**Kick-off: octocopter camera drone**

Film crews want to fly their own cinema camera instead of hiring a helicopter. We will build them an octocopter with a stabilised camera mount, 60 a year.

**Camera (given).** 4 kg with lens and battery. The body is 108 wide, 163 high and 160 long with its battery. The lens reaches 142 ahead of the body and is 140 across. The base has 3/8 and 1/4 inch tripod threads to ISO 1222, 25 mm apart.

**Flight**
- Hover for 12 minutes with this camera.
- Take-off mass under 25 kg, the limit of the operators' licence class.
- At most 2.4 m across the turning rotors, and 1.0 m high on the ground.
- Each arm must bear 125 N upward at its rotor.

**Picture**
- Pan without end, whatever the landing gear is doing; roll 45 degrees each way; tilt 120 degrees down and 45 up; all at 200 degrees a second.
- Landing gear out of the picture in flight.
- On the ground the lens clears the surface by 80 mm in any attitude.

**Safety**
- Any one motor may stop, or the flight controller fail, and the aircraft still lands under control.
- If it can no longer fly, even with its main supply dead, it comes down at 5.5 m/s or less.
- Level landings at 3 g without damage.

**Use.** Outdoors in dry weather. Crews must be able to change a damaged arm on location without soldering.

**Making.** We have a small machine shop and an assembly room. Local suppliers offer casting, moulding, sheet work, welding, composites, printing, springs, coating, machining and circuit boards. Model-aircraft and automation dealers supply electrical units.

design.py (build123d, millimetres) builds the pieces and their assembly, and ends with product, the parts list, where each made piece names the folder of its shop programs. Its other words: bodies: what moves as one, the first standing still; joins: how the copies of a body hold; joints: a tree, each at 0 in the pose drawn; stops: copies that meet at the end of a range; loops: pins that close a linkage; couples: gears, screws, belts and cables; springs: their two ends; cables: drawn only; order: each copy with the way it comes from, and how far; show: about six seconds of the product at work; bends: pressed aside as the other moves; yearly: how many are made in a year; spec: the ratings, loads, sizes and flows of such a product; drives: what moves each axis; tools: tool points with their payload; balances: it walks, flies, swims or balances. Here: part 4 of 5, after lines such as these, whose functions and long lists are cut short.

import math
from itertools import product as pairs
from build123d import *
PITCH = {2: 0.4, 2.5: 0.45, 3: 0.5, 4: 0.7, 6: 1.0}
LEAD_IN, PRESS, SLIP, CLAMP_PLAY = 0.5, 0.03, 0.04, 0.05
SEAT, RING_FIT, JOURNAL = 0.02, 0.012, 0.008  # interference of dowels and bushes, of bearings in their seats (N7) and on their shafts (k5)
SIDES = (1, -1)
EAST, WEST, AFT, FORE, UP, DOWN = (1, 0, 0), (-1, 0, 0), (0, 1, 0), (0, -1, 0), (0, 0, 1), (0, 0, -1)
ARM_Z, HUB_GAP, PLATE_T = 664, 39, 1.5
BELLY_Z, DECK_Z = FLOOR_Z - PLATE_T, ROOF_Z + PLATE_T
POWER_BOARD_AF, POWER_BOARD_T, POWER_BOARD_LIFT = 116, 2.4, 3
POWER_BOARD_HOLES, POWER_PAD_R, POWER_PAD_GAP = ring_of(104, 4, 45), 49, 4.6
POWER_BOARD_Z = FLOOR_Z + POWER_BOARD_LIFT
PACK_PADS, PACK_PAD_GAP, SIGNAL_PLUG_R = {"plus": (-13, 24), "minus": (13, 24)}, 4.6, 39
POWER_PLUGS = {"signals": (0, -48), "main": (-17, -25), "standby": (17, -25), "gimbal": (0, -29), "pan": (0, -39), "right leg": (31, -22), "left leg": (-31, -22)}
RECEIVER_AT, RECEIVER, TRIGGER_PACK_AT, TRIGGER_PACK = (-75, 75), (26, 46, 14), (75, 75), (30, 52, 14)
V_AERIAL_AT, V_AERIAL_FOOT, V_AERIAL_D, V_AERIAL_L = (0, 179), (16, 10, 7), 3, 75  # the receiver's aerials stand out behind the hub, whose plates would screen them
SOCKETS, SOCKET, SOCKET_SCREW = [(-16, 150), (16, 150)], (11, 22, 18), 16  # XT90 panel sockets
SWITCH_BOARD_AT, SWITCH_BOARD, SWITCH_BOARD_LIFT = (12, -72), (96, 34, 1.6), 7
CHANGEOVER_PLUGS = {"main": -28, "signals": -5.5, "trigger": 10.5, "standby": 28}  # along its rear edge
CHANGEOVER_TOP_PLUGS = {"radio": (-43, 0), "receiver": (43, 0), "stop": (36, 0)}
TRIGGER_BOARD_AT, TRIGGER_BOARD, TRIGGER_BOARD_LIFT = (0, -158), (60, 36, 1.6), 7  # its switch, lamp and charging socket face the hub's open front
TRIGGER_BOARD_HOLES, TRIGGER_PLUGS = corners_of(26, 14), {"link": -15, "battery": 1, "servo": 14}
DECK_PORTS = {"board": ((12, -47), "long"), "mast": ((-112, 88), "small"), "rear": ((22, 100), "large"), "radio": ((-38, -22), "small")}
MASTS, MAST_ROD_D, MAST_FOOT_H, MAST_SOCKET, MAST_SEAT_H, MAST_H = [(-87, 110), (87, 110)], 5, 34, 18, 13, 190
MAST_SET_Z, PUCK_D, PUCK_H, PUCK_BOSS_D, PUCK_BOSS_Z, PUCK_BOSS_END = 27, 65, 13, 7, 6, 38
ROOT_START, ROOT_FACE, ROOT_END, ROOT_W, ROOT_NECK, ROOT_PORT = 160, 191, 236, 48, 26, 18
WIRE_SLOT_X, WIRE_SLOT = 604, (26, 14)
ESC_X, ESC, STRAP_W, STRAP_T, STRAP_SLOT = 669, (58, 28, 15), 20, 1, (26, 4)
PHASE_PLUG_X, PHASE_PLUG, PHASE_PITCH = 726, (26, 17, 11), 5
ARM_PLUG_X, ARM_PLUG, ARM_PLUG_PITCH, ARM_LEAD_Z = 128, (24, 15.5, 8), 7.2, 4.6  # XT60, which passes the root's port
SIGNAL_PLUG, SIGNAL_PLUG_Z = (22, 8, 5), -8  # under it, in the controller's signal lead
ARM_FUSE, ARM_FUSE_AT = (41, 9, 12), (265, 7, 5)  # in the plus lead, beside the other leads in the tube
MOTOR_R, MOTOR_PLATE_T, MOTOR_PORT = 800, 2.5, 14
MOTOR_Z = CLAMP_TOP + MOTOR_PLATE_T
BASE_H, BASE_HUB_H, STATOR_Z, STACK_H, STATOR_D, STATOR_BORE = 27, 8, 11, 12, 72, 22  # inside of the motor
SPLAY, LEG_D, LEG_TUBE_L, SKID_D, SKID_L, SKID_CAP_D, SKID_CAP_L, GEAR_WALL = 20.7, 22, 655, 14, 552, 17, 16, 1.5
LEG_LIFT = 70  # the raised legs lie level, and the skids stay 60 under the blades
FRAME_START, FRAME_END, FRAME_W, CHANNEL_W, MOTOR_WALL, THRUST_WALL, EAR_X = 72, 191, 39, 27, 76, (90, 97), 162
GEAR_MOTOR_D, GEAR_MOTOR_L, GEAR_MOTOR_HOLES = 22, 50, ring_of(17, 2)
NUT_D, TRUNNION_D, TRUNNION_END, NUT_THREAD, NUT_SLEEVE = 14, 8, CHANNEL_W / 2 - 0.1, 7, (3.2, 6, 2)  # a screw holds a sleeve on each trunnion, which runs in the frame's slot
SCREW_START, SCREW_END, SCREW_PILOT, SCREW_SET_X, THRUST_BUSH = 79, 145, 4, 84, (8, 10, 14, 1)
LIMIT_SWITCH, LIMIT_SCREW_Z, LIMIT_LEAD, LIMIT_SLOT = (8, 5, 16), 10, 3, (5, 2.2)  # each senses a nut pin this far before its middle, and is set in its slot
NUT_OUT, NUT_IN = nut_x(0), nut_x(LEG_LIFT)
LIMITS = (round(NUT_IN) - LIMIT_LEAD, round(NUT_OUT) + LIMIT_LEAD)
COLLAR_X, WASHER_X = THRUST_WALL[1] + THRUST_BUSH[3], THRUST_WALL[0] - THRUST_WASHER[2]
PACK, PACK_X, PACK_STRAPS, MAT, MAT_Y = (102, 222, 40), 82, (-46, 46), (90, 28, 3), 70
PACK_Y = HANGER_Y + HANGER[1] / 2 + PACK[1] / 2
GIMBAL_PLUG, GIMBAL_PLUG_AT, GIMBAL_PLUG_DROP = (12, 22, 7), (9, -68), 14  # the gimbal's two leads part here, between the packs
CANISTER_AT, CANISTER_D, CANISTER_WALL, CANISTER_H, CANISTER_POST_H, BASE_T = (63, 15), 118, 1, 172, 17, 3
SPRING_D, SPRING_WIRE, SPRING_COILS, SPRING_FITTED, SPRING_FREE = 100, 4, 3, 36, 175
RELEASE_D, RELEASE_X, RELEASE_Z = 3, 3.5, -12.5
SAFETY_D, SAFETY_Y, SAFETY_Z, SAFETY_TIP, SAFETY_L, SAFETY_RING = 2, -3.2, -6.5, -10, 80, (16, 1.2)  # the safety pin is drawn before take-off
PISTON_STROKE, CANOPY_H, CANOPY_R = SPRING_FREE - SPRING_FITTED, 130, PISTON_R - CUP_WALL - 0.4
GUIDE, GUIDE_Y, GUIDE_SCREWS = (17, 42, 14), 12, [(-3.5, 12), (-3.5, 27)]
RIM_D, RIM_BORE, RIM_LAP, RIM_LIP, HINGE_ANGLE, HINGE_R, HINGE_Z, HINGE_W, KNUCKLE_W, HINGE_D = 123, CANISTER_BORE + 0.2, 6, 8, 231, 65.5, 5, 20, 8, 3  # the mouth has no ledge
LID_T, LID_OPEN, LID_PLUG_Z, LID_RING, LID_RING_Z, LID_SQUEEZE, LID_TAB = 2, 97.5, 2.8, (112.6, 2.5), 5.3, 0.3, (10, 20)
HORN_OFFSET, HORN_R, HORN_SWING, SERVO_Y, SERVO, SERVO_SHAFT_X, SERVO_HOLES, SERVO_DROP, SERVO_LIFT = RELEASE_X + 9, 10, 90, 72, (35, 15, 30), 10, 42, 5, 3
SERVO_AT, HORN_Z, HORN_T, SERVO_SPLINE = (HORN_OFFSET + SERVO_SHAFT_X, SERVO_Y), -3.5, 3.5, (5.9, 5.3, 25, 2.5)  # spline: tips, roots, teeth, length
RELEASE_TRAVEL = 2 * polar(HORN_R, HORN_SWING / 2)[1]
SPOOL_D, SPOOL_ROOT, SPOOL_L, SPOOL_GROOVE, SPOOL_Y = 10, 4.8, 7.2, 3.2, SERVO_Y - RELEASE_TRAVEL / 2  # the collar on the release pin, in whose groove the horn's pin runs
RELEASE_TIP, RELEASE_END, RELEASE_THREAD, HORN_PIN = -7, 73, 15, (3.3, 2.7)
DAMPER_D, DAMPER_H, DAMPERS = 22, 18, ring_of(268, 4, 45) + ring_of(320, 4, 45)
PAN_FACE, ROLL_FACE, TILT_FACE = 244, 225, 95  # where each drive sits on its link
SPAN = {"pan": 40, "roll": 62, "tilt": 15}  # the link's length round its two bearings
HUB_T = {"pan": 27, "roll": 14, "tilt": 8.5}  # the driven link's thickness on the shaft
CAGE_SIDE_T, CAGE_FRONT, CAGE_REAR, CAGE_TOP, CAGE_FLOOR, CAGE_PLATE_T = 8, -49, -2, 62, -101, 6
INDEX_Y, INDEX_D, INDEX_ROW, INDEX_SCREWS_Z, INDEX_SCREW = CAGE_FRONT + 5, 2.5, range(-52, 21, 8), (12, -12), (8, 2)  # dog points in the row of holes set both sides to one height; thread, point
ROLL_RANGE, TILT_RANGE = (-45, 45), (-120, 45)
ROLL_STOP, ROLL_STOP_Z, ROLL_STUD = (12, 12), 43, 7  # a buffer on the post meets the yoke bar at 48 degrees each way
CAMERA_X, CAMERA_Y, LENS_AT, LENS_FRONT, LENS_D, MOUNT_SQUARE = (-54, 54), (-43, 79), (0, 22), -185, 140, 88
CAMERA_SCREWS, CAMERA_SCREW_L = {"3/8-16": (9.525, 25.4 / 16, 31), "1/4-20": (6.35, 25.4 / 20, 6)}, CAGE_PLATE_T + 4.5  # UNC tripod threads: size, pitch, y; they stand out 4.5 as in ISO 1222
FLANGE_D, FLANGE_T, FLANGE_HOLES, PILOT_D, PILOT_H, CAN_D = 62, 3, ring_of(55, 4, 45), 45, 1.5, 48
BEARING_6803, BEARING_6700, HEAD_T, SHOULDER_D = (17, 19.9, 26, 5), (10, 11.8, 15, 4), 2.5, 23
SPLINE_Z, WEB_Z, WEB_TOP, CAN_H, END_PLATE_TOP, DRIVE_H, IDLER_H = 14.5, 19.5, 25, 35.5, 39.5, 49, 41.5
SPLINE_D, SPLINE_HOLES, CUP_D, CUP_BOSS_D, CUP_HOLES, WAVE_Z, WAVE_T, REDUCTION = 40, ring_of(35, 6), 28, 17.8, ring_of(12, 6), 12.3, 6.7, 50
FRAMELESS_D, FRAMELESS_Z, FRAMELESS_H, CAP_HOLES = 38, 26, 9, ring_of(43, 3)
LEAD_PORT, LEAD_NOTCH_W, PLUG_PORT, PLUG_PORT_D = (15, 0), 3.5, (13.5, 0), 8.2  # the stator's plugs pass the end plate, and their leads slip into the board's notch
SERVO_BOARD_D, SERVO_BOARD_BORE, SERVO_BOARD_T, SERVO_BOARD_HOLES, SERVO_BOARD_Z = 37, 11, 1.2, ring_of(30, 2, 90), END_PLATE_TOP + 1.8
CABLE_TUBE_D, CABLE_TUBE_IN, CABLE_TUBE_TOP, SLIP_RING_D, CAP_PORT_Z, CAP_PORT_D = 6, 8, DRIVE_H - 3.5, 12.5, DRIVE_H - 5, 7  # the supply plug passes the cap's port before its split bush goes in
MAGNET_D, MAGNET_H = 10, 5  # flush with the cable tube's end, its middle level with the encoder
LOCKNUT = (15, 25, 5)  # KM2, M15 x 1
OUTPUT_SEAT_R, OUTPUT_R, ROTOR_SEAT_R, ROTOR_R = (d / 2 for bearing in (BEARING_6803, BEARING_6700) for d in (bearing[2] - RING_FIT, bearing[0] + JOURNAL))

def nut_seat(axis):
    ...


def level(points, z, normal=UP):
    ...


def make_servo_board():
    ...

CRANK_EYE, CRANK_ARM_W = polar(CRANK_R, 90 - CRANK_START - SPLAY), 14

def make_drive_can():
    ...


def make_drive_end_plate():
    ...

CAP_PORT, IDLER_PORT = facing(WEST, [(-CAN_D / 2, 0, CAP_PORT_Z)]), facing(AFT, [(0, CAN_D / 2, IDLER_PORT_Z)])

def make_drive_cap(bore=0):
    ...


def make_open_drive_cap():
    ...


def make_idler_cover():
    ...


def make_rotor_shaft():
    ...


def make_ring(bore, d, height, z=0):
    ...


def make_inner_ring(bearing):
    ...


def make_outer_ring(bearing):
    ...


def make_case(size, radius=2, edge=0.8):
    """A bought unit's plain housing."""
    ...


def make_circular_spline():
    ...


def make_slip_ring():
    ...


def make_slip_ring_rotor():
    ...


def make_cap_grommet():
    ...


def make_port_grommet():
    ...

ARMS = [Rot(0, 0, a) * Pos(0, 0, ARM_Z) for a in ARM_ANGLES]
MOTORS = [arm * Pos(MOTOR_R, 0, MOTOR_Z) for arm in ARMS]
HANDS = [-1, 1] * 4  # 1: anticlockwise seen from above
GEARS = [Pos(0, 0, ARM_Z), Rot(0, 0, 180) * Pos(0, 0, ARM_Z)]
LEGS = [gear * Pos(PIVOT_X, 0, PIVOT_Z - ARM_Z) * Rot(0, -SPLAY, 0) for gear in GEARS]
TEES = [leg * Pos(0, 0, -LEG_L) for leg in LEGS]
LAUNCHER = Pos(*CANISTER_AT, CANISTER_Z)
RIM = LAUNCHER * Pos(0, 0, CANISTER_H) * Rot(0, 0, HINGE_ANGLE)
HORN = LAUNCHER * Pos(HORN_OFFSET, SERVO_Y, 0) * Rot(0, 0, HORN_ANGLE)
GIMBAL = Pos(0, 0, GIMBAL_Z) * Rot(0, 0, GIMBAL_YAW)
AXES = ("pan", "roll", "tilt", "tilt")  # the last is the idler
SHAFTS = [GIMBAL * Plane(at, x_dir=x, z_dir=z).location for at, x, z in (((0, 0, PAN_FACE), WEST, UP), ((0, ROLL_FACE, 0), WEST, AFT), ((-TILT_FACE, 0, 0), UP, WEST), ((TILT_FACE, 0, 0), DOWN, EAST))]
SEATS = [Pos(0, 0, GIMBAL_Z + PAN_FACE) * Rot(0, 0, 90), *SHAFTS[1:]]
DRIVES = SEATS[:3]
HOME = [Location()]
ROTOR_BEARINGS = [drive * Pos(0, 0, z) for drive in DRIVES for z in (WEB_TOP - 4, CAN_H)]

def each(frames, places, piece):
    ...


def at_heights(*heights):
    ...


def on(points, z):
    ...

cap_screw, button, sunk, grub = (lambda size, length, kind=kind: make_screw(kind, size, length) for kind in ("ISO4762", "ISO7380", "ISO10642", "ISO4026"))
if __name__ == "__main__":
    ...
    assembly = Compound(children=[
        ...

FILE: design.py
        *each(SHAFTS[:3], level(CUP_HOLES, 2), cap_screw(3, 8)),  # Flexspline screw
        *each(SHAFTS[:3], HOME, make_ring(CABLE_TUBE_D + SLIP, MAGNET_D, MAGNET_H, CABLE_TUBE_TOP - MAGNET_H)),  # Encoder magnet
        *each(DRIVES, HOME, make_drive_can()),  # Drive can
        *each(SEATS, level(FLANGE_HOLES, FLANGE_T), cap_screw(2.5, 8)),  # Flange screw
        *each(DRIVES, HOME, make_circular_spline()),  # Circular spline
        *each(DRIVES, level(SPLINE_HOLES, SPLINE_Z, DOWN), cap_screw(2.5, 10)),  # Spline screw
        *each(DRIVES, HOME, make_ring(2 * ROTOR_R + SEAT, CUP_D - 1.2, WAVE_T, WAVE_Z)),  # Wave generator
        *each(DRIVES, HOME, make_rotor_shaft()),  # Rotor shaft
        *each(ROTOR_BEARINGS, HOME, make_outer_ring(BEARING_6700)),  # Rotor bearing outer
        *each(ROTOR_BEARINGS, HOME, make_inner_ring(BEARING_6700)),  # Rotor bearing inner
        *each(DRIVES, HOME, make_ring(24.6, FRAMELESS_D - SLIP, FRAMELESS_H, WEB_TOP)),  # Gimbal stator
        *each(DRIVES, HOME, make_ring(18, 24, 7, FRAMELESS_Z + 1)),  # Gimbal rotor
        *each(DRIVES, HOME, make_drive_end_plate()),  # Drive end plate
        *each(DRIVES, on(SERVO_BOARD_HOLES, SERVO_BOARD_Z - 0.3), make_ring(2.2, 5, 0.3)),  # Servo board washer
        *each(DRIVES, at_heights(SERVO_BOARD_Z), make_servo_board()),  # Servo board
        *each(DRIVES, level(SERVO_BOARD_HOLES, SERVO_BOARD_Z + SERVO_BOARD_T), cap_screw(2, 6)),  # Servo board screw
        *each(DRIVES[:2], HOME, make_open_drive_cap()),  # Open drive cap
        DRIVES[2] * make_drive_cap(),  # Drive cap-1
        *each(DRIVES, level(CAP_HOLES, DRIVE_H), cap_screw(2, 20)),  # Drive cap screw
        SEATS[3] * make_idler_cover(),  # Idler cover-1
        DRIVES[0] * make_slip_ring(),  # Slip ring-1
        SHAFTS[0] * make_slip_ring_rotor(),  # Slip ring rotor-1
        DRIVES[1] * make_cap_grommet(),  # Cap grommet-1
        *each(HOME, on([(s * GIMBAL_PLUG_AT[0], GIMBAL_PLUG_AT[1]) for s in SIDES], BELLY_Z - GIMBAL_PLUG_DROP - GIMBAL_PLUG[2] / 2), make_case(GIMBAL_PLUG, 1, 0.5)),  # Gimbal plug
        *each([*(drive * CAP_PORT[0] for drive in DRIVES), SEATS[3] * IDLER_PORT[0]], HOME, make_port_grommet()),  # Port grommet
    ])


# ---------------------------------------------------------------- pieces
TUBE_BLACK, BLACK, BRIGHT, PLASTIC = "#242427 anodised", "#1c1c1e anodised", "aluminium", "#1a1a1b plastic"
ALLOY, STRONG_ALLOY = "aluminium 6061-T6", "aluminium 7075-T6"


def made(material, finish, *names, **more):
    return {name: {"folder": name.lower().replace(" ", "_"), "material": material, "finish": finish, **more} for name in names}


def standard(code, *names, **more):
    return {name: {"bought": code, **more} for name in names}


def unit(name, what, finish, grams, **more):
    return {name: {"bought": what, "finish": finish, "grams": grams, **more}}


def thread(d, start, end, male=False, pitch=None):
    return {"male": male, "d": d, "pitch": pitch or PITCH[d], "from": list(start), "to": list(end)}


def locknut_thread(axis):
    return [thread(LOCKNUT[0], (0, 0, nut_seat(axis) - 6), (0, 0, nut_seat(axis) + 0.5), True, 1)]


DARK = {"finish": "blackened steel"}
CAMERA = "cinema camera with PL mount, 35 mm prime lens and its own battery"
REDUCER, FRAMELESS = "strain wave reducer set, size 11, 50:1", "frameless servo motor 38 x 9, 24 V, 0.1 N m at 1 A, with Hall sensors"
OUTRUNNER, GEAR_MOTOR = "frameless outrunner motor 7212, 24N28P, 280 rpm/V, 22.2 V 1100 W peak", "brushless planetary gear motor 22 mm, 24 V 25 W, 400 rpm 0.4 N m, with driver, limit inputs and end output"
RELEASE_SERVO, SLIP_RING, RADIO_SET = "metal-geared servo 35 x 15 x 30, 7.4 V, 2.2 N m", "capsule slip ring 12.5 mm, 12 ways 2 A", "telemetry radio 915 MHz 5 V 1 W with SMA aerial"
PIECES = {
    **made(ALLOY, BLACK, "Top plate", "Bottom plate", "Battery tray", "Motor plate"),
    **made(ALLOY, TUBE_BLACK, "Arm tube", "Canister"),
    **made(STRONG_ALLOY, TUBE_BLACK, "Leg tube", "Skid", "Mast rod"),
    **made(ALLOY, BLACK, "Arm root", "Leg frame", "Leg socket", "Skid tee", "Tray post", "Canister post", "Canister base", "Canister collar", "Pin guide", "Mast foot", "Mast seat"),
    **made(ALLOY, BRIGHT, "Tip clamp", "End ring", "Motor base", "Bell cap", "Propeller washer", "Tray hanger", "Canister rim", "Spider", "Pan neck", "Pan arm", "Gimbal post", "Roll housing",
           "Transmitter bracket", "Yoke bar", "Yoke arm", "Pivot block", "Left cage side", "Right cage side", "Cage top", "Cage floor", "Drive can", "Drive end plate", "Drive cap", "Open drive cap", "Idler cover"),
    **made(STRONG_ALLOY, BRIGHT, "Hub post", "Board post", "Bearing spacer", "Pan sleeve", "Roll sleeve", "Tilt sleeve", "Rotor shaft"),
    **made(STRONG_ALLOY, BRIGHT, "Pan shaft", threads=locknut_thread("pan")),
    **made(STRONG_ALLOY, BRIGHT, "Roll shaft", threads=locknut_thread("roll")),
    **made(STRONG_ALLOY, BRIGHT, "Tilt shaft", threads=locknut_thread("tilt")),
    **made("mild steel S235", "blackened steel", "Flux ring"),
    **made("stainless steel 420", "stainless steel", "Motor shaft"),
    **made("alloy steel 42CrMo4", "blackened steel", "Release collar", threads=[thread(RELEASE_D, (0, 0, -SPOOL_L / 2), (0, 0, SPOOL_L / 2))]),
    **made("alloy steel 42CrMo4", "blackened steel", "Lead screw", threads=[thread(6, (0, 0, COLLAR_X + 4.5), (0, 0, SCREW_END), True)]),
    **made("stainless steel 304", "stainless steel", "Leg link", "Cable tube", "Piston rod"),
    **made("stainless spring steel 301", "stainless steel", "Release pin", threads=[thread(RELEASE_D, (0, 0, RELEASE_END - RELEASE_THREAD), (0, 0, RELEASE_END), True)]),
    **made("phosphor bronze", "bronze", "Lead nut", threads=[thread(6, (-NUT_D / 2, 0, 0), (NUT_D / 2, 0, 0))]),
    **made("spring steel", "steel", "Launch spring"),
    **made("PA12", PLASTIC, "Piston", "Canister lid", "Sensor box"),
    **made("FR4", "green plastic", "Power board", "Servo board", "Gimbal control board"),
    **made("FR4", "blue plastic", "Changeover board"),
    **made("FR4", "black plastic", "Trigger board"),
    **standard("ISO7380 M2.5x6", "Socket screw"),
    **standard("ISO7380 M3x8", "Leg frame screw", "Canister screw", "Launcher screw", "Servo screw", "Board post screw"),
    **standard("ISO7380 M3x10", "Tray screw", "Neck screw", "Bracket screw"),
    **standard("ISO7380 M3x12", "Lower damper screw"),
    **standard("ISO7380 M3x16", "Changeover board screw", "Trigger board screw", "Power board screw"),
    **standard("ISO7380 M3x16", "Propeller screw", **DARK),
    **standard("ISO7380 M3x30", "Transmitter screw"),
    **standard("ISO7380 M4x8", "Root screw"),
    **standard("ISO7380 M4x10", "Hub post screw", "Mast screw", "Motor screw", **DARK),
    **standard("ISO4762 M2x6", "Servo board screw", "Horn screw"),
    **standard("ISO4762 M2x8", "Leg motor screw"),
    **standard("ISO4762 M2x10", "Limit switch screw"),
    **standard("ISO4762 M2x20", "Drive cap screw"),
    **standard("ISO4762 M2.5x8", "Flange screw"),
    **standard("ISO4762 M2.5x10", "Spline screw"),
    **standard("ISO4762 M3x8", "Flexspline screw", "Motor plate screw", "Nut pin", **DARK),
    **standard("ISO4762 M3x12", "Root pinch screw", "Clamp screw", "Leg pinch screw", "Sensor box screw", **DARK),
    **standard("ISO4762 M3x14", "Skid pinch screw", **DARK),
    **standard("ISO4762 M3x30", "Leg bolt", **DARK),
    **standard("ISO4762 M4x12", "Slide screw"),
    **standard("ISO4762 M4x14", "Yoke screw", **DARK),
    **standard("ISO4762 M4x20", "Lap screw", **DARK),
    **standard("ISO4762 M4x55", "Arm bolt"),
    **standard("ISO10642 M3x8", "Upper damper screw"),
    **standard("ISO10642 M3x12", "Cage screw"),
    **standard("ISO10642 M4x20", "Piston screw"),
    **standard("ISO4026 M3x3", "Lead screw set screw"),
    **standard("ISO4026 M3x4", "Mast set screw", **DARK),
    **standard("ISO4026 M3x8", "Bell set screw", **DARK),
    **standard("ISO4026 M4x5", "Hub set screw", **DARK),
    **standard("TAPPING 2.2x6.5", "Control board screw"),
    **standard("ISO4032 M3", "Release nut"),
    **standard("ISO10511 M3", "Changeover board nut", "Trigger board nut"),
    **standard("ISO10511 M3", "Leg nut", **DARK),
    **standard("ISO4032 M4", "Slide nut"),
    **standard("ISO10511 M4", "Arm nut"),
    **standard("NYLON M2", "Servo board washer"),
    **standard("DIN6799 6", "Motor circlip", "Lead screw circlip"),
    **standard("ISO2338 3x14", "Yoke dowel"),
    **standard("ISO2338 3x20", "Lid pin"),
    **standard("ISO2338 6x26", "Crank pin"),
    **standard("ISO2338 6x40", "Leg pivot"),
    **standard("BEARING 688", "Motor bearing outer", "Motor bearing inner"),
    **standard("BEARING 6803", "Output bearing outer", "Output bearing inner"),
    **unit("Lid ring", "ring of closed-cell silicone sponge cord, 112.6 x 2.5", "black foam", 0.5, material="foam"),  # no seal: it holds the lid shut with about 25 N, against the spring's 120
    **unit("Rotor bearing outer", "ball bearing 6700ZZ, 10 x 15 x 4", "steel", 1.2),
    **unit("Rotor bearing inner", "ball bearing 6700ZZ, 10 x 15 x 4", "steel", 0.7),
    **unit("Motor shim", "shim washer 8 x 10.5 x 0.5", "brass", 0.2),
    **unit("Locknut", "bearing locknut KM2, M15 x 1", "blackened steel", 10, threads=[thread(LOCKNUT[0], (0, 0, 0), (0, 0, LOCKNUT[2]), pitch=1)]),
    **unit("Thrust bush", "flanged bronze bush 8 x 10 x 7", "bronze", 2.3),
    **unit("Thrust washer", "bronze thrust washer 8.2 x 14 x 1", "bronze", 0.9),
    **unit("Pivot bush", "plain bronze bush 6 x 8 x 10", "bronze", 1.9),
    **unit("Nut sleeve", "steel spacer 3.2 x 6 x 2", "steel", 0.3),
    **unit("Power board spacer", "nylon spacer 3.2 x 6 x 3", "white plastic", 0.1, material="PA6"),
    **unit("Changeover board spacer", "nylon spacer 3.2 x 6 x 7", PLASTIC, 0.2, material="PA6"),
    **unit("Trigger board spacer", "nylon spacer 3.2 x 6 x 7", PLASTIC, 0.2, material="PA6"),
    **unit("Servo spacer", "aluminium spacer 3.2 x 6 x 3", "aluminium", 0.2),
    **unit("Stator", OUTRUNNER, "copper", 135),
    **unit("Magnet ring", OUTRUNNER, "steel", 40),
    **unit("Clockwise propeller", "carbon propeller 22 x 7.2 inch, clockwise", "#232325 plastic", 42),
    **unit("Anticlockwise propeller", "carbon propeller 22 x 7.2 inch, anticlockwise", "#232325 plastic", 42),
    **unit("Speed controller", "brushless speed controller 6S 60 A, with capacitors and heat sink", "#2a2a2d plastic", 52),
    **unit("Controller strap", "hook-and-loop strap 20 x 170", "black fabric", 2, material="fabric", flexible=True),
    **unit("Phase plug", "three-pole plug pair MR60, 60 A", "#3a3a3d plastic", 8),
    **unit("Arm plug", "two-pole plug pair XT60, 60 A", "#3a3a3d plastic", 7),
    **unit("Signal plug", "two-pole latching plug pair, 2.5 pitch, 3 A", "#3a3a3d plastic", 1),
    **unit("Arm fuse", "in-line strip fuse 60 A 32 V, in an insulating sleeve", "#3a3a3d plastic", 6),
    **unit("Wire grommet", "rubber edge lining for a slot 26 x 14", "black rubber", 0.5, material="rubber"),
    **unit("Small grommet", "oval rubber grommet 14 x 10", "black rubber", 0.3, material="rubber"),
    **unit("Large grommet", "oval rubber grommet 26 x 14", "black rubber", 0.5, material="rubber"),
    **unit("Port edging", "rubber edging strip for 1.5 sheet, 150 long", "black rubber", 1, material="rubber"),
    **unit("Flight unit", "flight controller 5 V 2 W, with gyroscopes, accelerometers, barometer and buzzer", "#55585c paint", 60),
    **unit("Damping pad", "self-adhesive damping foam 39 x 54 x 3", "grey foam", 1, material="foam"),
    **unit("Radio pad", "self-adhesive mounting foam 20 x 40 x 2", "black foam", 0.3, material="foam"),
    **unit("Control receiver", "radio control receiver 2.4 GHz 5 V, S.Bus", PLASTIC, 15),
    **unit("Receiver aerial", "twin aerial 2.4 GHz in a self-adhesive V holder, with coaxial leads", PLASTIC, 3),
    **unit("Trigger battery", "lithium polymer pack 7.4 V 0.8 Ah with protection and thermistor", "#3050a0 plastic", 45),
    **unit("Trigger battery strap", "hook-and-loop strap 20 x 170", "black fabric", 2, material="fabric", flexible=True),
    **unit("Flight pack", "lithium polymer pack 22.2 V 16 Ah 25C with protection and thermistor", PLASTIC, 1950),
    **unit("Pack mat", "self-adhesive non-slip foam 90 x 28 x 3", "black foam", 0.8, material="foam"),
    **unit("Pack strap", "hook-and-loop strap 20 x 380", "black fabric", 5, material="fabric", flexible=True),
    **unit("Pack socket", "XT90 anti-spark panel socket and plug, 90 A, 180 A peak", "#e0b010 plastic", 10, threads=[thread(2.5, (0, s * SOCKET_SCREW, 0), (0, s * SOCKET_SCREW, 4)) for s in SIDES]),
    **unit("Pack plug", "XT90 anti-spark panel socket and plug, 90 A, 180 A peak", "#e0b010 plastic", 8),
    **unit("Telemetry radio", RADIO_SET, "#222224 paint", 70),
    **unit("Aerial socket", RADIO_SET, "chrome", 6),
    **unit("Aerial", RADIO_SET, PLASTIC, 8),
    **unit("Stop button", "latching push button 7 mm, 1 A", "red plastic", 4, threads=[thread(7, (0, 0, -PLATE_T), (0, 0, 3), True, 0.75)]),
    **unit("Stop button nut", "panel nut M7 x 0.75", "steel", 0.6, threads=[thread(7, (0, 0, 0), (0, 0, 2), pitch=0.75)]),
    **unit("Satellite receiver", "GNSS receiver with compass, 5 V", PLASTIC, 38),
    **unit("Leg motor", GEAR_MOTOR, "steel", 85, threads=[thread(2, (x, y, 0), (x, y, -5)) for x, y in GEAR_MOTOR_HOLES]),
    **unit("Leg motor shaft", GEAR_MOTOR, "steel", 1),
    **unit("Limit switch", "inductive proximity switch 8 x 5 x 16, 24 V, range 2 mm", PLASTIC, 2),
    **unit("Skid cap", "rubber tube cap 14 x 16", "black rubber", 2, material="rubber"),
    **unit("Release servo", RELEASE_SERVO, PLASTIC, 36),
    **unit("Release servo output", RELEASE_SERVO, "steel", 2, threads=[thread(2, (0, 0, HORN_Z - SERVO_SPLINE[3]), (0, 0, HORN_Z - SERVO_SPLINE[3] + 6))]),
    **unit("Servo horn", "aluminium servo arm, 25 teeth, tapped M3 at 10", "aluminium", 1, threads=[thread(3, (HORN_R, 0, HORN_Z), (HORN_R, 0, HORN_Z - HORN_T))]),
    **unit("Horn pin", "slotted headless screw with shank, ISO 2342 M3 x 6", "blackened steel", 0.3, threads=[thread(3, (0, 0, 0), (0, 0, HORN_PIN[0]), True)]),
    **unit("Safety pin", "stainless detent pin 2 x 80 with pull ring", "stainless steel", 2.5),
    **unit("Canopy", "packed rescue parachute 10.5 m2 with lines", "orange fabric", 525, material="fabric"),
    **unit("Damper", "silicone bobbin mount 22 x 18 with M3 inserts", "#e87818 rubber", 8, material="silicone", threads=[thread(3, (0, 0, 0), (0, 0, 7)), thread(3, (0, 0, DAMPER_H), (0, 0, DAMPER_H - 7))]),
    **unit("Circular spline", REDUCER, "steel", 28),
    **unit("Flexspline", REDUCER, "steel", 9),
    **unit("Wave generator", REDUCER, "steel", 15),
    **unit("Gimbal stator", FRAMELESS, "copper", 38),
    **unit("Gimbal rotor", FRAMELESS, "steel", 11),
    **unit("Encoder magnet", "ring magnet 10 x 6 x 5, N42, diametric", "steel", 1.9),
    **unit("Slip ring", SLIP_RING, PLASTIC, 5),
    **unit("Slip ring rotor", SLIP_RING, PLASTIC, 1),
    **unit("Cap grommet", "rubber grommet 12.5 x 4", "black rubber", 0.5, material="rubber"),
    **unit("Port grommet", "split rubber cable bush 7 x 2.8", "black rubber", 0.1, material="rubber"),
    **unit("Index screw", "set screw with dog point, ISO 4028 M4 x 10", "blackened steel", 0.6, threads=[thread(4, (0, 0, 0), (0, 0, INDEX_SCREW[0]), True)]),
    **unit("Tilt stop", "hardened dowel pin ISO 8734 3 x 12", "steel", 0.7),
    **unit("Roll stop", "rubber buffer 12 x 12 with M4 stud", "black rubber", 3, material="rubber", threads=[thread(4, (0, 0, 0), (0, 0, -ROLL_STUD), True)]),
    **unit("Gimbal plug", "six-pole latching plug pair, 5 A", PLASTIC, 3),
    **unit("Video transmitter", "video transmitter 5.8 GHz 24 V 3 W with aerial", PLASTIC, 25, threads=[thread(3, (0, 0, 0), (0, 0, 7))]),
    **unit("Camera", CAMERA, "#19191a paint", 2200, threads=[thread(d, (LENS_AT[0], y, CAGE_FLOOR), (LENS_AT[0], y, CAGE_FLOOR + 9), pitch=p) for d, p, y in CAMERA_SCREWS.values()]),
    **unit("Camera battery", CAMERA, PLASTIC, 800),
    **unit("Lens mount", CAMERA, "aluminium", 200),
    **unit("Lens", CAMERA, "#1d1c1e paint", 650),
    **unit("Lens glass", CAMERA, "#2a1c10 plastic", 150),
    **{name: unit(name, f"camera screw {size} UNC x {CAMERA_SCREW_L}", "stainless steel", 8, threads=[thread(d, (0, 0, 0), (0, 0, -CAMERA_SCREW_L), True, p)])[name]
       for name, (size, (d, p, _)) in zip(("Large camera screw", "Small camera screw"), CAMERA_SCREWS.items())},
}


# ---------------------------------------------------------------- bodies, joins and joints
def nth(k, *names):
    """The copies in the k-th of several like groups; a name with a count has so many in each."""
    return [f"{name}-{k * count + i + 1}" for name, count in (n if isinstance(n, tuple) else (n, 1) for n in names) for i in range(count)]


def one(name, k=0):
    return f"{name}-{k + 1}"


def spot(frame, *point):
    return [round(v, 3) for v in (frame * Pos(*point)).position]


def way(frame, direction):
    return [round(v, 5) for v in (frame * Pos(*direction)).position - frame.position]


def hinge(name, carrier, moves, frame, at, axis, **more):
    return {"name": name, "type": "hinge", "on": carrier, "moves": moves, "at": spot(frame, *at), "axis": way(frame, axis), **more}


def slide(name, carrier, moves, frame, at, axis, **more):
    return {**hinge(name, carrier, moves, frame, at, axis, **more), "type": "slide"}


def propeller(k):
    return one("Anticlockwise propeller" if HANDS[k] > 0 else "Clockwise propeller", k // 2)


EIGHT, LEG_NAMES, LINKS = range(8), ("right", "left"), ("frame", "pan link", "roll link", "cage")
SHAFT_NAMES, CAP_NAMES = ("Pan shaft-1", "Roll shaft-1", "Tilt shaft-1", "Tilt shaft-2"), ("Open drive cap-1", "Open drive cap-2", "Drive cap-1")
SLEEVE_NAMES = [name.replace("shaft", "sleeve") for name in SHAFT_NAMES]
HOUSINGS = ("Pan neck-1", "Roll housing-1", "Yoke arm-1", "Yoke arm-2")
CAMERA_SET = nth(0, "Camera", "Camera battery", "Lens mount", "Lens", "Lens glass")


def drive_case(k):
    held = nth(k, ("Output bearing outer", 2), ("Flange screw", 4))
    return held + (["Idler cover-1"] if k == 3 else [CAP_NAMES[k]] + nth(k, "Drive can", "Circular spline", ("Spline screw", 6), ("Rotor bearing outer", 2), "Gimbal stator", "Drive end plate",
                                                                        ("Servo board washer", 2), "Servo board", ("Servo board screw", 2), ("Drive cap screw", 3)))


def drive_output(k):
    return [SHAFT_NAMES[k], SLEEVE_NAMES[k]] + nth(k, ("Output bearing inner", 2), "Bearing spacer", "Locknut", "Hub set screw") + (nth(k, "Cable tube", "Flexspline", ("Flexspline screw", 6), "Encoder magnet") if k < 3 else [])


BODIES = {
    "frame": ["Bottom plate-1"],
    **{f"rotor {k + 1}": [propeller(k)] + nth(k, ("Motor bearing inner", 2), "Motor shaft", "Motor shim", "Motor circlip", "Bell cap", "Bell set screw", "Flux ring", "Magnet ring", "Propeller washer", ("Propeller screw", 2)) for k in EIGHT},
    **{f"{side} {part}": nth(k, *names) for k, side in enumerate(LEG_NAMES) for part, names in {
        "leg": ("Leg socket", "Crank pin", ("Pivot bush", 2), ("Leg pinch screw", 2), "Leg tube", ("Leg bolt", 2), ("Leg nut", 2), "Skid tee", ("Skid pinch screw", 2), "Skid", ("Skid cap", 2)),
        "nut": ("Lead nut", ("Nut sleeve", 2), ("Nut pin", 2)),
        "lead screw": ("Lead screw", "Leg motor shaft", "Lead screw circlip", "Lead screw set screw")}.items()},
    **{f"{side} link {i + 1}": [one("Leg link", 2 * k + i)] for k, side in enumerate(LEG_NAMES) for i in range(2)},
    "pan link": drive_output(0) + drive_case(1) + nth(0, "Slip ring rotor", "Pan arm", "Gimbal post", "Roll housing", ("Lap screw", 6), "Transmitter bracket", ("Bracket screw", 2), "Video transmitter", "Transmitter screw", "Cap grommet", "Roll stop") + ["Port grommet-2"],
    "roll link": drive_output(1) + drive_case(2) + drive_case(3) + nth(0, "Yoke bar", ("Yoke arm", 2), ("Yoke screw", 8), ("Yoke dowel", 4)) + ["Port grommet-3", "Port grommet-4"],
    "cage": drive_output(2) + drive_output(3) + CAMERA_SET + nth(0, ("Pivot block", 2), "Tilt stop", ("Index screw", 4), ("Slide screw", 4), ("Slide nut", 4), "Left cage side", "Right cage side", "Cage top", "Cage floor", ("Cage screw", 8), "Sensor box",
                                                                   "Gimbal control board", ("Control board screw", 2), ("Sensor box screw", 2), "Large camera screw", "Small camera screw"),
    **{f"{AXES[k]} rotor": nth(k, "Rotor shaft", "Wave generator", "Gimbal rotor", ("Rotor bearing inner", 2)) for k in range(3)},
    "horn": nth(0, "Release servo output", "Servo horn", "Horn pin", "Horn screw"),
    "release pin": nth(0, "Release pin", "Release collar", "Release nut"),
    "safety pin": ["Safety pin-1"],
    "piston": nth(0, "Piston", "Piston rod", "Piston screw", "Canopy"),
    "lid": nth(0, "Canister lid", "Lid ring"),
}


def joined(how, count, *names):
    """The same join in each of several like groups."""
    return [[a, b, how] for k in range(count) for first, second in names for a in nth(k, first) for b in nth(k, second)]

JOINS = [
    *joined("clamp", 8, ("Arm root", "Arm tube"), (("Tip clamp", 2), "Arm tube")),
    *joined("tie", 8, ("Controller strap", "Arm tube"), ("Controller strap", "Speed controller")),
    *joined("press", 8, ("Wire grommet", "Arm tube"), (("Motor bearing inner", 2), "Motor shaft"), ("Motor shaft", "Bell cap"), ("Bell cap", "Flux ring")),
    *joined("glue", 8, ("Stator", "Motor base"), (("Motor bearing outer", 2), "Motor base"), ("Magnet ring", "Flux ring"), ("End ring", "Arm tube")),
    *joined("clamp", 2, ("Leg socket", "Leg tube"), ("Skid tee", "Leg tube"), ("Skid tee", "Skid")),
    *joined("press", 2, (("Skid cap", 2), "Skid"), (("Pivot bush", 2), "Leg socket"), ("Crank pin", "Leg socket"), ("Leg pivot", "Leg frame"), ("Thrust bush", "Leg frame")),
    *joined("glue", 2, ("Flight unit", "Damping pad"), ("Mast seat", "Mast rod"), ("Satellite receiver", "Mast seat")),
    *joined("glue", 1, (("Damping pad", 2), "Bottom plate"), ("Control receiver", "Bottom plate"), ("Receiver aerial", "Bottom plate"), (("Pack mat", 4), "Battery tray"), (("Radio pad", 2), "Top plate"), ("Telemetry radio", ("Radio pad", 2)), ("Canister", "Canister collar"),
            ("Canister rim", "Canister"), ("Slip ring", "Open drive cap"), ("Slip ring rotor", "Cable tube")),
    *joined("tie", 2, (("Pack strap", 2), "Flight pack")),
    *joined("tie", 1, (("Pack strap", 4), "Battery tray"), ("Trigger battery strap", "Trigger battery"), ("Trigger battery strap", "Bottom plate")),
    *joined("press", 1, ("Lid pin", "Canister rim"), (("Yoke dowel", 4), "Yoke bar"), ("Tilt stop", "Pivot block"), (("Small grommet", 2), "Top plate"), ("Port edging", "Top plate")),
    ["Large grommet-1", "Bottom plate-1", "press"], ["Large grommet-2", "Top plate-1", "press"],
    *[[one("Port grommet", k), cover, "press"] for k, cover in enumerate((*CAP_NAMES, "Idler cover-1"))],
    *joined("rests", 1, ("Canopy", "Piston")),
    *joined("press", 3, (("Rotor bearing inner", 2), "Rotor shaft")),
    *joined("glue", 3, ("Gimbal stator", "Drive can"), ("Gimbal rotor", "Rotor shaft"), ("Wave generator", "Rotor shaft"), ("Encoder magnet", "Cable tube")),  # retaining compound
    *[[one("Rotor bearing outer", 2 * k + i), one(seat, k), "press"] for k in range(3) for i, seat in enumerate(("Drive can", "Drive end plate"))],
    *[[one("Cable tube", k), SHAFT_NAMES[k], "glue"] for k in range(3)],
    *[[ring, seat, "press"] for k in range(4) for name, seat in (("outer", HOUSINGS[k]), ("inner", SHAFT_NAMES[k])) for ring in nth(k, (f"Output bearing {name}", 2))],
]
ORIGIN, LEGS_UP = (0, 0, 0), {f"{side} leg": LEG_LIFT for side in LEG_NAMES}
JOINTS = [
    *[hinge(f"rotor {k + 1}", "frame", f"rotor {k + 1}", MOTORS[k], (0, 0, BASE_H / 2), (0, 0, HANDS[k])) for k in EIGHT],
    hinge("pan", "frame", "pan link", GIMBAL, (0, 0, PAN_FACE - SPAN["pan"] / 2), UP),
    hinge("roll", "pan link", "roll link", GIMBAL, (0, ROLL_FACE - SPAN["roll"] / 2, 0), AFT, range=list(ROLL_RANGE)),
    hinge("tilt", "roll link", "cage", GIMBAL, ORIGIN, WEST, range=list(TILT_RANGE)),
    *[hinge(f"{AXES[k]} rotor", LINKS[k], f"{AXES[k]} rotor", DRIVES[k], (0, 0, FRAMELESS_Z + 4), UP) for k in range(3)],
    *[joint for k, side in enumerate(LEG_NAMES) for joint in (
        hinge(f"{side} leg", "frame", f"{side} leg", LEGS[k], ORIGIN, FORE, range=[0, LEG_LIFT]),
        slide(f"{side} nut", "frame", f"{side} nut", GEARS[k], (NUT_OUT, 0, 0), WEST, range=[0, round(NUT_OUT - NUT_IN, 2)]),
        *[hinge(f"{side} link {i + 1}", f"{side} nut", f"{side} link {i + 1}", GEARS[k], (NUT_OUT, s * 12, 0), AFT) for i, s in enumerate(SIDES)],
        hinge(f"{side} lead screw", "frame", f"{side} lead screw", GEARS[k], (THRUST_WALL[1] - 3, 0, 0), EAST))],
    slide("safety pin", "frame", "safety pin", LAUNCHER, (0, SAFETY_Y, SAFETY_Z), EAST, range=[0, GUIDE[0] / 2 - SAFETY_TIP + 5], loose=True),
    hinge("release", "frame", "horn", HORN, (0, 0, HORN_Z), DOWN, range=[0, HORN_SWING]),
    slide("release pin", "frame", "release pin", LAUNCHER, (RELEASE_X, GUIDE_Y, RELEASE_Z), AFT, range=[0, round(RELEASE_TRAVEL, 2)]),
    hinge("lid", "frame", "lid", RIM, (HINGE_R, 0, HINGE_Z), AFT, range=[0, LID_OPEN], holds_by=["Lid ring-1", "Canister rim-1"]),
    # once the pin is drawn, the rising canopy itself pushes the lid open and flies out; the piston follows it and stays on its cord
    slide("piston", "frame", "piston", LAUNCHER, (0, 0, SPRING_FITTED), UP, range=[0, PISTON_STROKE], comes_out=True, after={"release": HORN_SWING, "lid": LID_OPEN}),
]
LOOPS = [
    *[{"between": [f"{side} link {i + 1}", f"{side} leg"], "at": spot(LEGS[k], CRANK_EYE[0], s * 12, CRANK_EYE[1]), "axis": way(LEGS[k], AFT)} for k, side in enumerate(LEG_NAMES) for i, s in enumerate(SIDES)],
    {"between": ["release pin", "horn"], "type": "slot", "at": spot(HORN, HORN_R, 0, HORN_Z - HORN_T - HORN_PIN[1] + 1), "axis": list(UP), "along": list(EAST)},
]
COUPLES = [
    *[{"follows": f"{AXES[k]} rotor", "drive": AXES[k], "ratio": -REDUCTION, "between": nth(k, "Wave generator", "Flexspline"), "unit": True} for k in range(3)],
    *[{"follows": f"{side} lead screw", "drive": f"{side} nut", "ratio": 360 / PITCH[6], "between": nth(k, "Lead screw", "Lead nut")} for k, side in enumerate(LEG_NAMES)],
]
# The gimbal's drives give 65% of 50 times their motor's torque, 6 N m at 1.85 A; 200 degrees a second are 1670 rpm and 17.5 V at the motor.
# A leg's drive is rated at the top of its stroke, where the crank gives least.
DRIVE_LIST = [
    *[{"joint": f"rotor {k + 1}", "by": nth(k, "Stator", "Magnet ring"), "rated": 0.9, "peak": 1.7, "speed": 4700 * 6} for k in EIGHT],
    *[{"joint": AXES[k], "by": nth(k, "Gimbal stator", "Gimbal rotor"), "rated": 3, "peak": 6, "speed": 200} for k in range(3)],
    *[{"joint": f"{side} leg", "by": nth(k, "Leg motor", "Leg motor shaft"), "rated": 3, "peak": 5, "speed": 15} for k, side in enumerate(LEG_NAMES)],
    {"joint": "release", "by": nth(0, "Release servo", "Release servo output"), "rated": 1.1, "peak": 2.2, "speed": 400},
]


# ---------------------------------------------------------------- order of assembly
def put(copies, direction=None, travel=30, frame=None, **more):
    copies = [copies] if isinstance(copies, str) else copies
    return {"put": copies, **({"from": way(frame or Location(), direction), "travel": travel} if direction else {}), **more}


def group(name, steps, *move, **more):
    return [{"group": name, "steps": steps}, put(f"@{name}", *move, **more)]


def bearing(name, k):
    return [one(f"{name} outer", k), one(f"{name} inner", k)]


def motor_steps(k):
    """Each bearing is pressed on the shaft by its inner ring, so that no force passes through its balls."""
    m = MOTORS[k]
    bell = [put(one("Bell cap", k)), put(one("Motor shaft", k), DOWN, 25), put(one("Bell set screw", k), AFT, 40, m), put(bearing("Motor bearing", 2 * k + 1), DOWN, 35), put(one("Flux ring", k), DOWN, 10), put(one("Magnet ring", k), DOWN, 45)]
    return [put(one("Motor base", k)), put(one("Stator", k), UP, 25), *group(f"bell {k + 1}", bell, UP, 35), put(bearing("Motor bearing", 2 * k), DOWN, 10),
            put(one("Motor shim", k), DOWN, 6), put(one("Motor circlip", k), WEST, 30, m), put(one("Motor plate", k), DOWN, 10), put(nth(k, ("Motor screw", 4)), DOWN, 15)]


def arm_steps(k):
    a = ARMS[k]
    return [put(one("Arm root", k)), put(one("Arm tube", k), EAST, 70, a), put(one("Arm fuse", k), EAST, 620, a), put(one("Arm bolt", k), AFT, 58, a), put(one("Arm nut", k), FORE, 12, a), put(nth(k, ("Root pinch screw", 2)), AFT, 20, a),
            put(one("Tip clamp", 2 * k), EAST, 115, a), put(one("Tip clamp", 2 * k + 1), EAST, 20, a), put(one("End ring", k), EAST, 15, a),
            *group(f"motor {k + 1}", motor_steps(k), UP, 20), put(nth(k, ("Motor plate screw", 4)), UP, 50),
            put(nth(k, ("Clamp screw", 2)), DOWN, 20), put(nth(k, "Wire grommet", "Speed controller", "Phase plug"), UP, 20), put(one("Controller strap", k), in_place="wound")]


def lift_steps(k):
    g, leg = GEARS[k], LEGS[k]
    crank = [put(one("Leg socket", k)), put(one("Pivot bush", 2 * k), AFT, 15, g), put(one("Pivot bush", 2 * k + 1), FORE, 15, g), put(one("Crank pin", k), AFT, 30, g),
             put(one("Leg link", 2 * k), AFT, 10, g), put(one("Lead nut", k), FORE, 10, g), put(one("Leg link", 2 * k + 1), FORE, 10, g)]
    return [put(one("Leg frame", k)), put(nth(k, "Leg motor", "Leg motor shaft"), WEST, 25, g), put(nth(k, ("Leg motor screw", 2)), EAST, 120, g), put(one("Thrust bush", k), EAST, 100, g), put(one("Thrust washer", k), UP, 30),
            put(one("Lead screw", k), EAST, 120, g), put(one("Lead screw circlip", k), UP, 30), put(one("Lead screw set screw", k), UP, 25),
            *group(f"crank {k + 1}", crank, EAST, 70, g), put(one("Leg pivot", k), AFT, 45, g), *[put(one(name, 2 * k + i), side, 20, g) for name in ("Nut sleeve", "Nut pin") for i, side in enumerate((AFT, FORE))],
            put(nth(k, ("Limit switch", 2)), AFT, 10, g), put(nth(k, ("Limit switch screw", 2)), AFT, 15, g)]


def leg_joint_steps(k, frame):
    return [put(one("Leg bolt", k), AFT, 35, frame), put(one("Leg nut", k), FORE, 10, frame), put(one("Leg pinch screw", k), AFT, 25, frame)]


def leg_steps(k):
    t = TEES[k]
    return [put(one("Skid tee", k)), put(one("Skid", k), AFT, SKID_L / 2 + 30, t), put(nth(k, ("Skid pinch screw", 2)), UP, 55, t), put(one("Skid cap", 2 * k), AFT, 20, t), put(one("Skid cap", 2 * k + 1), FORE, 20, t),
            put(one("Leg tube", k), UP, 45, t), *leg_joint_steps(2 * k + 1, t)]


def seat_steps(k):
    """Bearings and output shaft go into the link."""
    s = SEATS[k]
    shaft = [put(SHAFT_NAMES[k])] + ([put(one("Cable tube", k), UP, 15, s), put(one("Flexspline", k), UP, 45, s), put(nth(k, ("Flexspline screw", 6)), UP, 45, s)] if k < 3 else [])
    into = group(f"output {k + 1}", shaft, UP, 6 - nut_seat(AXES[k]) + 35 * (k == 0) + 5, s) if k < 3 else [put(SHAFT_NAMES[k], UP, 40, s)]
    free = HUB_T[AXES[k]] + 14
    return [put(bearing("Output bearing", 2 * k), UP, 45, s), *into, put(SLEEVE_NAMES[k], DOWN, free + SPAN[AXES[k]], s), put(bearing("Output bearing", 2 * k + 1), DOWN, free, s), put(one("Bearing spacer", k), DOWN, free, s)]


def drive_steps(k):
    s = SEATS[k]
    rotor = [put(one("Rotor shaft", k)), put(one("Gimbal rotor", k), UP, 20, s)]
    plate = [put(one("Drive end plate", k)), put(bearing("Rotor bearing", 2 * k + 1), DOWN, 10, s)]
    can = [put(one("Drive can", k)), put(bearing("Rotor bearing", 2 * k), UP, 20, s), put(one("Gimbal stator", k), UP, 15, s), *group(f"rotor of drive {k + 1}", rotor, UP, 25, s), put(one("Wave generator", k), DOWN, 20, s),
           put(one("Circular spline", k), DOWN, 20, s), put(nth(k, ("Spline screw", 6)), DOWN, 22, s), *group(f"end plate {k + 1}", plate, UP, 10, s), put(nth(k, ("Servo board washer", 2)), UP, 10, s),
           put(one("Servo board", k), UP, 10, s), put(nth(k, ("Servo board screw", 2)), UP, 12, s)]
    return [*group(f"drive {k + 1}", can, UP, 45, s), put(nth(k, ("Flange screw", 4)), UP, 50, s), put(one("Encoder magnet", k), UP, 10, s), put(CAP_NAMES[k], UP, 12, s), put(nth(k, ("Drive cap screw", 3)), UP, 25, s)]


def hub_steps(k, copy):
    """The driven link goes on its shaft."""
    return [put(copy, DOWN, HUB_T[AXES[k]] + 12, SHAFTS[k]), put(one("Locknut", k), DOWN, 10, SHAFTS[k]), put(one("Hub set screw", k), AFT, 15, SHAFTS[k])]


def yoke_arm_steps(k):
    pivot = group("pivot block", [put("Pivot block-1"), put("Tilt stop-1", UP, 15, SHAFTS[k])], DOWN, 20, SHAFTS[k]) if k < 3 else [put("Pivot block-2", DOWN, 20, SHAFTS[k])]
    return [put(HOUSINGS[k]), *seat_steps(k), *pivot, put(one("Locknut", k), DOWN, 10, SHAFTS[k]), put(one("Hub set screw", k), AFT, 15, SHAFTS[k]),
            *([*drive_steps(k), put("Port grommet-3", WEST, 10, SEATS[k])] if k < 3 else [put("Idler cover-1", UP, 10, SEATS[k]), put("Port grommet-4", AFT, 10, SEATS[k]), put(nth(k, ("Flange screw", 4)), UP, 50, SEATS[k])])]


G = GIMBAL
CAGE_STEPS = [put("Cage floor-1"), put(nth(0, "Left cage side", "Right cage side"), UP, 10), put(nth(1, ("Cage screw", 4)), DOWN, 15), put("Cage top-1", UP, 10), put(nth(0, ("Cage screw", 4)), UP, 15),
              *group("sensor box", [put("Sensor box-1"), put("Gimbal control board-1", UP, 20), put(nth(0, ("Control board screw", 2)), UP, 22)], DOWN, 10), put(nth(0, ("Sensor box screw", 2)), DOWN, 30)]
GIMBAL_STEPS = [
    put("Pan neck-1"), put("Spider-1", DOWN, 75), put(nth(0, ("Neck screw", 4)), UP, 15), *seat_steps(0), *hub_steps(0, "Pan arm-1"), *drive_steps(0), put(nth(0, "Slip ring", "Slip ring rotor"), UP, 15),
    put("Port grommet-1", WEST, 7, DRIVES[0]),
    put("Gimbal post-1", WEST, 20, G), put(nth(0, ("Lap screw", 3)), WEST, 30, G), put("Roll stop-1", FORE, 12, G),
    *group("roll joint", [put("Roll housing-1"), *seat_steps(1), *hub_steps(1, "Yoke bar-1"), *drive_steps(1), put("Cap grommet-1", AFT, 10, G), put("Port grommet-2", WEST, 10, DRIVES[1])], DOWN, 45), put(nth(1, ("Lap screw", 3)), WEST, 30, G),
    *group("transmitter", [put("Transmitter bracket-1"), put("Video transmitter-1", UP, 10), put("Transmitter screw-1", DOWN, 25)], AFT, 60, G), put(nth(0, ("Bracket screw", 2)), AFT, 12, G),
    *[step for k in (2, 3) for step in (put(nth(k - 2, ("Yoke dowel", 2)), UP, 10, SEATS[k]), *group(f"yoke arm {k - 1}", yoke_arm_steps(k), UP, 25, SEATS[k]), put(nth(k - 2, ("Yoke screw", 4)), UP, 30, SEATS[k]))],
    *group("cage", CAGE_STEPS, FORE, 120, G),
    *[step for k in (2, 3) for step in (put(nth(k - 2, ("Index screw", 2)), UP, 15, SEATS[k]), put(nth(k - 2, ("Slide screw", 2)), UP, 25, SEATS[k]), put(nth(k - 2, ("Slide nut", 2)), DOWN, 12, SEATS[k]))],
    put(nth(0, ("Damper", 8)), UP, 10), put(nth(0, ("Lower damper screw", 8)), DOWN, 15), put("Battery tray-1", UP, 25), put(nth(0, ("Upper damper screw", 8)), UP, 12), put(nth(0, ("Pack mat", 4)), UP, 10),
]
LAUNCHER_STEPS = [
    put("Canister base-1"), put("Canister collar-1", UP, 10), put(nth(0, ("Launcher screw", 4)), DOWN, 12), put("Pin guide-1", DOWN, 10), put(["Launcher screw-5", "Launcher screw-6"], UP, 18),
    put("Canister-1", UP, 35), put("Launch spring-1", UP, CANISTER_H + 15),
    *group("piston", [put("Piston-1"), put("Piston rod-1", DOWN, 15), put("Piston screw-1", UP, 70)], UP, CANISTER_H + 30), put("Safety pin-1", EAST, 25),
    *group("release pin", [put("Release pin-1"), put("Release collar-1", AFT, 15), put("Release nut-1", AFT, 10)], AFT, 45),
    *group("horn", [put("Servo horn-1"), put("Horn pin-1", DOWN, 10)], EAST, 40), put(nth(0, ("Servo spacer", 2)), UP, 10), put(nth(0, "Release servo", "Release servo output"), UP, 20),
    put(nth(0, ("Servo screw", 2)), UP, 35), put("Horn screw-1", DOWN, 12),
]
DECK_STEPS = [
    put("Top plate-1"), put([*nth(0, ("Small grommet", 2), "Port edging"), "Large grommet-2"], UP, 10), put(nth(0, ("Canister post", 4), ("Mast foot", 2), ("Changeover board spacer", 4)), UP, 10), put(nth(0, ("Canister screw", 4), ("Mast screw", 2)), DOWN, 15), put("Changeover board-1", UP, 15),
    put(nth(0, ("Changeover board screw", 4)), UP, 20), put(nth(0, ("Changeover board nut", 4)), DOWN, 10), put("Stop button-1", DOWN, 15), put("Stop button nut-1", UP, 12),
]
ORDER = [
    put("Bottom plate-1"), put(nth(0, ("Power board spacer", 4), "Large grommet"), UP, 10), put("Power board-1", UP, 10), put(nth(0, ("Board post", 4)), UP, 10), put(nth(0, ("Power board screw", 4)), DOWN, 20),
    put(nth(0, ("Damping pad", 2), "Control receiver", "Receiver aerial", "Trigger battery", ("Pack socket", 2), ("Hub post", 4)), UP, 20), put(nth(0, ("Flight unit", 2)), UP, 40), put(nth(0, ("Socket screw", 4), ("Hub post screw", 4)), DOWN, 15),
    put("Trigger battery strap-1", in_place="wound"), put(nth(0, ("Trigger board spacer", 4)), UP, 10), put("Trigger board-1", UP, 15), put(nth(0, ("Trigger board screw", 4)), UP, 20),
    put(nth(0, ("Trigger board nut", 4)), DOWN, 10),
    *[step for k in range(2) for step in group(f"{LEG_NAMES[k]} leg drive", lift_steps(k), UP, 75)], *[step for k in EIGHT for step in group(f"arm {k + 1}", arm_steps(k), UP, 50)],
    put(nth(0, ("Leg frame screw", 8), ("Root screw", 24)), DOWN, 15), put(nth(0, ("Signal plug", 8)), UP, 35), put(nth(0, ("Arm plug", 8)), UP, 20),
    put(nth(0, ("Tray post", 8), "Tray hanger"), DOWN, 15), put(nth(0, ("Tray screw", 10)), UP, 50),
    *group("deck", DECK_STEPS, UP, 20), put(nth(1, ("Leg frame screw", 8), ("Root screw", 24), ("Hub post screw", 4)) + nth(0, ("Board post screw", 4)), UP, 30),
    put(nth(0, ("Radio pad", 2)), UP, 10), put(nth(0, "Telemetry radio", "Aerial socket", "Aerial"), UP, 20), *group("launcher", LAUNCHER_STEPS, UP, 40), put(nth(1, ("Canister screw", 4)), UP, 30),
    put("Canister rim-1", UP, 15), put("Canopy-1", UP, CANISTER_H + 10), *group("lid", [put("Canister lid-1"), put("Lid ring-1", DOWN, 10)], UP, 15), put("Lid pin-1", AFT, 25, RIM),
    put(nth(0, ("Mast rod", 2)), UP, 25), put(nth(0, ("Mast set screw", 2)), AFT, 12), put(nth(0, ("Mast seat", 2)), UP, 15), put(nth(0, ("Satellite receiver", 2)), UP, 10),
    *[step for k in range(2) for step in (*group(f"{LEG_NAMES[k]} leg", leg_steps(k), DOWN, 45, LEGS[k]), *leg_joint_steps(2 * k, LEGS[k]))],
    *group("gimbal", GIMBAL_STEPS, DOWN, 30), put(nth(1, ("Tray screw", 10)), DOWN, 42), put(nth(0, ("Gimbal plug", 2)), FORE, 60),
    put(nth(0, ("Flight pack", 2)), AFT, 290), put(nth(0, ("Pack strap", 4)), in_place="wound"),
    put(CAMERA_SET, FORE, 180, G), put(nth(0, "Large camera screw", "Small camera screw"), DOWN, 20),
    put([propeller(k) for k in EIGHT], UP, 20), put(nth(0, ("Propeller washer", 8)), UP, 10), put(nth(0, ("Propeller screw", 16)), UP, 20),
    put(nth(0, ("Pack plug", 2)), DOWN, 20),  # last, so that no controller is live while the propellers are fitted
]


# ---------------------------------------------------------------- cables
def cable(d, colour, *runs):
    """Each run is a body, a frame and points in it; at each the cable heads between the ways from the last point and to the next, or along a given fourth item."""
    stations = [(body, Vector(*spot(frame, *p[:3])), Vector(*way(frame, p[3])) if len(p) > 3 else None) for body, frame, *points in runs for p in points]
    through = []
    for k, (body, here, heading) in enumerate(stations):
        legs = [(b[1] - a[1]) / (b[1] - a[1]).length ** 2 for a, b in zip(stations[max(k - 1, 0):k + 1], stations[max(k, 1):k + 2])]
        through.append([body, [round(v, 2) for v in here], [round(v, 3) for v in (heading or sum(legs, Vector())).normalized()]])
    return {"d": d, "finish": colour if colour == "steel" else f"{colour} rubber", "through": through}


PAD_Z, ESC_IN, ESC_OUT = POWER_BOARD_Z + POWER_BOARD_T - ARM_Z, ESC_X - ESC[0] / 2, ESC_X + ESC[0] / 2
PLUG_IN, PLUG_OUT = (PHASE_PLUG_X - s * PHASE_PLUG[0] / 2 for s in SIDES)


def arm_cables(arm):
    plus, minus = "#e8483c", "black"
    from_plug = [[(ARM_PLUG_X + ARM_PLUG[0] / 2, s * ARM_PLUG_PITCH / 2, ARM_LEAD_Z, EAST), (ROOT_START, s * 2.2, ARM_LEAD_Z, EAST)] for s in SIDES]
    to_controller = [[(WIRE_SLOT_X - 35, s * 2.2, 6, EAST), (WIRE_SLOT_X - 1, s * 2.2, 16.8), (ESC_IN - 14, s * 3.5, 27), (ESC_IN, s * 5, 28, EAST)] for s in SIDES]
    fuse_in, fuse_out = [(ARM_FUSE_AT[0] - s * ARM_FUSE[0] / 2, *ARM_FUSE_AT[1:], EAST) for s in SIDES]
    supply = [*[cable(4, colour, ("frame", arm, (POWER_PAD_R, s * POWER_PAD_GAP, PAD_Z + 2, EAST), (85, s * 4, -4), (ARM_PLUG_X - ARM_PLUG[0] / 2, s * ARM_PLUG_PITCH / 2, ARM_LEAD_Z, EAST))) for s, colour in zip(SIDES, (plus, minus))],
              cable(4, plus, ("frame", arm, *from_plug[0], fuse_in)), cable(4, plus, ("frame", arm, fuse_out, *to_controller[0])),
              cable(4, minus, ("frame", arm, *from_plug[1], (ROOT_END, -2.2, ARM_LEAD_Z, EAST), *to_controller[1]))]
    signal = [cable(1.8, "#e8483c", ("frame", arm, (SIGNAL_PLUG_R, 0, PAD_Z + 0.9, EAST), (90, 0, -10), (ARM_PLUG_X - SIGNAL_PLUG[0] / 2, 0, SIGNAL_PLUG_Z, EAST))),
              cable(1.8, "#e8483c", ("frame", arm, (ARM_PLUG_X + SIGNAL_PLUG[0] / 2, 0, SIGNAL_PLUG_Z, EAST), (ROOT_START, 0, -4.5, EAST), (ROOT_END, 0, -4.5, EAST), (WIRE_SLOT_X - 30, 0, 0, EAST), (WIRE_SLOT_X + 6, 0, 16.5),
                                     (ESC_IN, 0, 22, EAST)))]
    phases = [lead for i in (-1, 0, 1) for lead in (
        cable(3.5, "#3c6cd8", ("frame", arm, (ESC_OUT, i * 7, 26, EAST), (PLUG_IN, i * PHASE_PITCH, 25, EAST))),
        cable(2.5, "black", ("frame", arm, (PLUG_OUT, i * PHASE_PITCH, MOTOR_Z + 2, EAST), (MOTOR_R - 39, i * 2.8, MOTOR_Z + 1.6, EAST), (MOTOR_R - 30, i * 2.8, MOTOR_Z + 7.2, (1, 0, 1.6)))))]
    return [*supply, *signal, *phases]


HUB = Pos(0, 0, ARM_Z)
TOP, UNDER = DECK_Z - ARM_Z, BELLY_Z - ARM_Z
BOARD_TOP, BOARD_REAR = TOP + SWITCH_BOARD_LIFT + SWITCH_BOARD[2] + 2, SWITCH_BOARD_AT[1] + SWITCH_BOARD[1] / 2 - 3.5
PORT_Y = DECK_PORTS["board"][0][1]


def in_hub(d, colour, *points):
    return cable(d, colour, ("frame", HUB, *points))


def to_changeover(d, plug, *points, aside=0):
    """Up through the top plate's slot and into a plug on the board's rear edge."""
    x = SWITCH_BOARD_AT[0] + CHANGEOVER_PLUGS[plug] + aside
    return in_hub(d, "black", *points, (x, PORT_Y, TOP - 6, UP), (x, PORT_Y, BOARD_TOP - 8, UP), (x, BOARD_REAR, BOARD_TOP, FORE))


def over_changeover(d, plug, x, *points):
    """Up through the same slot at x, and down into a plug on the board's top."""
    at = [centre + offset for centre, offset in zip(SWITCH_BOARD_AT, CHANGEOVER_TOP_PLUGS[plug])]
    return in_hub(d, "black", *points, (x, PORT_Y, TOP - 6, UP), (x, PORT_Y, BOARD_TOP, UP), ((x + at[0]) / 2, (PORT_Y + at[1]) / 2, BOARD_TOP + 11), (*at, BOARD_TOP + 2, DOWN))


def trigger_plug(plug, aside=0):
    """The last two points of a lead that comes from the rear."""
    x, y, z = TRIGGER_BOARD_AT[0] + TRIGGER_PLUGS[plug] + aside, TRIGGER_BOARD_AT[1] + TRIGGER_BOARD[1] / 2, TRIGGER_BOARD_LIFT + TRIGGER_BOARD[2] + 2 - HUB_GAP / 2
    return (x, y + 10, z, FORE), (x, y - 3, z, FORE)


def mast_cable(k, *points):
    x, y = MASTS[k]
    top = TOP + MAST_H
    return in_hub(3.5, "black", (x + PUCK_BOSS_END, y, top + PUCK_BOSS_Z, EAST), (x + 52, y, top - 10, DOWN), (x + 36, y, top - 30), (x + 16, y - 2, top - 36), (x + 2, y - 4.5, top - 56, DOWN), (x, y - 5, TOP + 70, DOWN), *points)


def aerial_lead(aside):
    """Coaxial, from the receiver's rear face between arm root and pack socket to the aerial's foot."""
    x, y, z = RECEIVER_AT[0] - aside, RECEIVER_AT[1] + RECEIVER[1] / 2, (V_AERIAL_FOOT[2] - HUB_GAP) / 2
    return in_hub(1.2, "black", (x, y, z, AFT), (-33 - aside, 155, z, AFT), (V_AERIAL_AT[0] - V_AERIAL_FOOT[0] / 2, V_AERIAL_AT[1] + aside, z, EAST))


def pack_cables(k):
    x, y = SOCKETS[k]
    top, low = SOCKET[2] - HUB_GAP / 2, UNDER - 18
    inside = [in_hub(5.5, colour, (x, y + s * 5, top - 4, (0, -1, 0.8)), (x, y - 35, 8 + s * 3, FORE), ((x + pad[0]) / 2, 70, 3 * s - 2), (pad[0] - SIDES[k] * PACK_PAD_GAP, pad[1], PAD_Z + 2.8, FORE))
              for s, colour, pad in zip(SIDES, ("#c02820", "black"), PACK_PADS.values())]
    outside = [in_hub(5.5, colour, (x, y + s * 5, low, DOWN), (SIDES[k] * (s * 6 - 42), y + 12 + s * 5, low - 22, (-SIDES[k], 0, 0)),
                      (SIDES[k] * (-s * 4 - 66), PACK_Y + PACK[1] / 2, low - 10, FORE)) for s, colour in zip(SIDES, ("#c02820", "black"))]
    return inside + outside


def leg_cables(k):
    g, s = GEARS[k], SIDES[k]
    plug = POWER_PLUGS[f"{LEG_NAMES[k]} leg"]
    return [*[in_hub(1.5, colour, (plug[0], plug[1] + i, PAD_Z + 5, UP), (s * 22, i - 20, 2.75 + i), (s * 12, -10, 5.25 + i), (s * (FRAME_START - GEAR_MOTOR_L), -2, 5.25 + i, (s, 0, 0)))
              for i, colour in ((2.25, "#c02820"), (0.75, "white"), (-0.75, "yellow"), (-2.25, "black"))],  # supply, command, report of "up", ground
            *[cable(1.5, "black", ("frame", g, (x, FRAME_W / 2 + 2.5, LIMIT_SCREW_Z - 13, DOWN), (x - 10, FRAME_W / 2 + 1.5, -11 + 2 * i, WEST), (FRAME_START, FRAME_W / 2 + 1.5, -6 + 2 * i, WEST), (30, 15, 2 * i), (14, 9, 2 * i),
                                   (FRAME_START - GEAR_MOTOR_L, 3, 2 * i, EAST))) for i, x in enumerate(LIMITS)]]


def module_leads(k):
    """Phases and Hall sensors, from the stator up through the end plate to the servo board."""
    return cable(2.5, "black", (LINKS[k], DRIVES[k], (*LEAD_PORT, WEB_TOP + FRAMELESS_H, UP), (*LEAD_PORT, SERVO_BOARD_Z + SERVO_BOARD_T + 1, UP)))
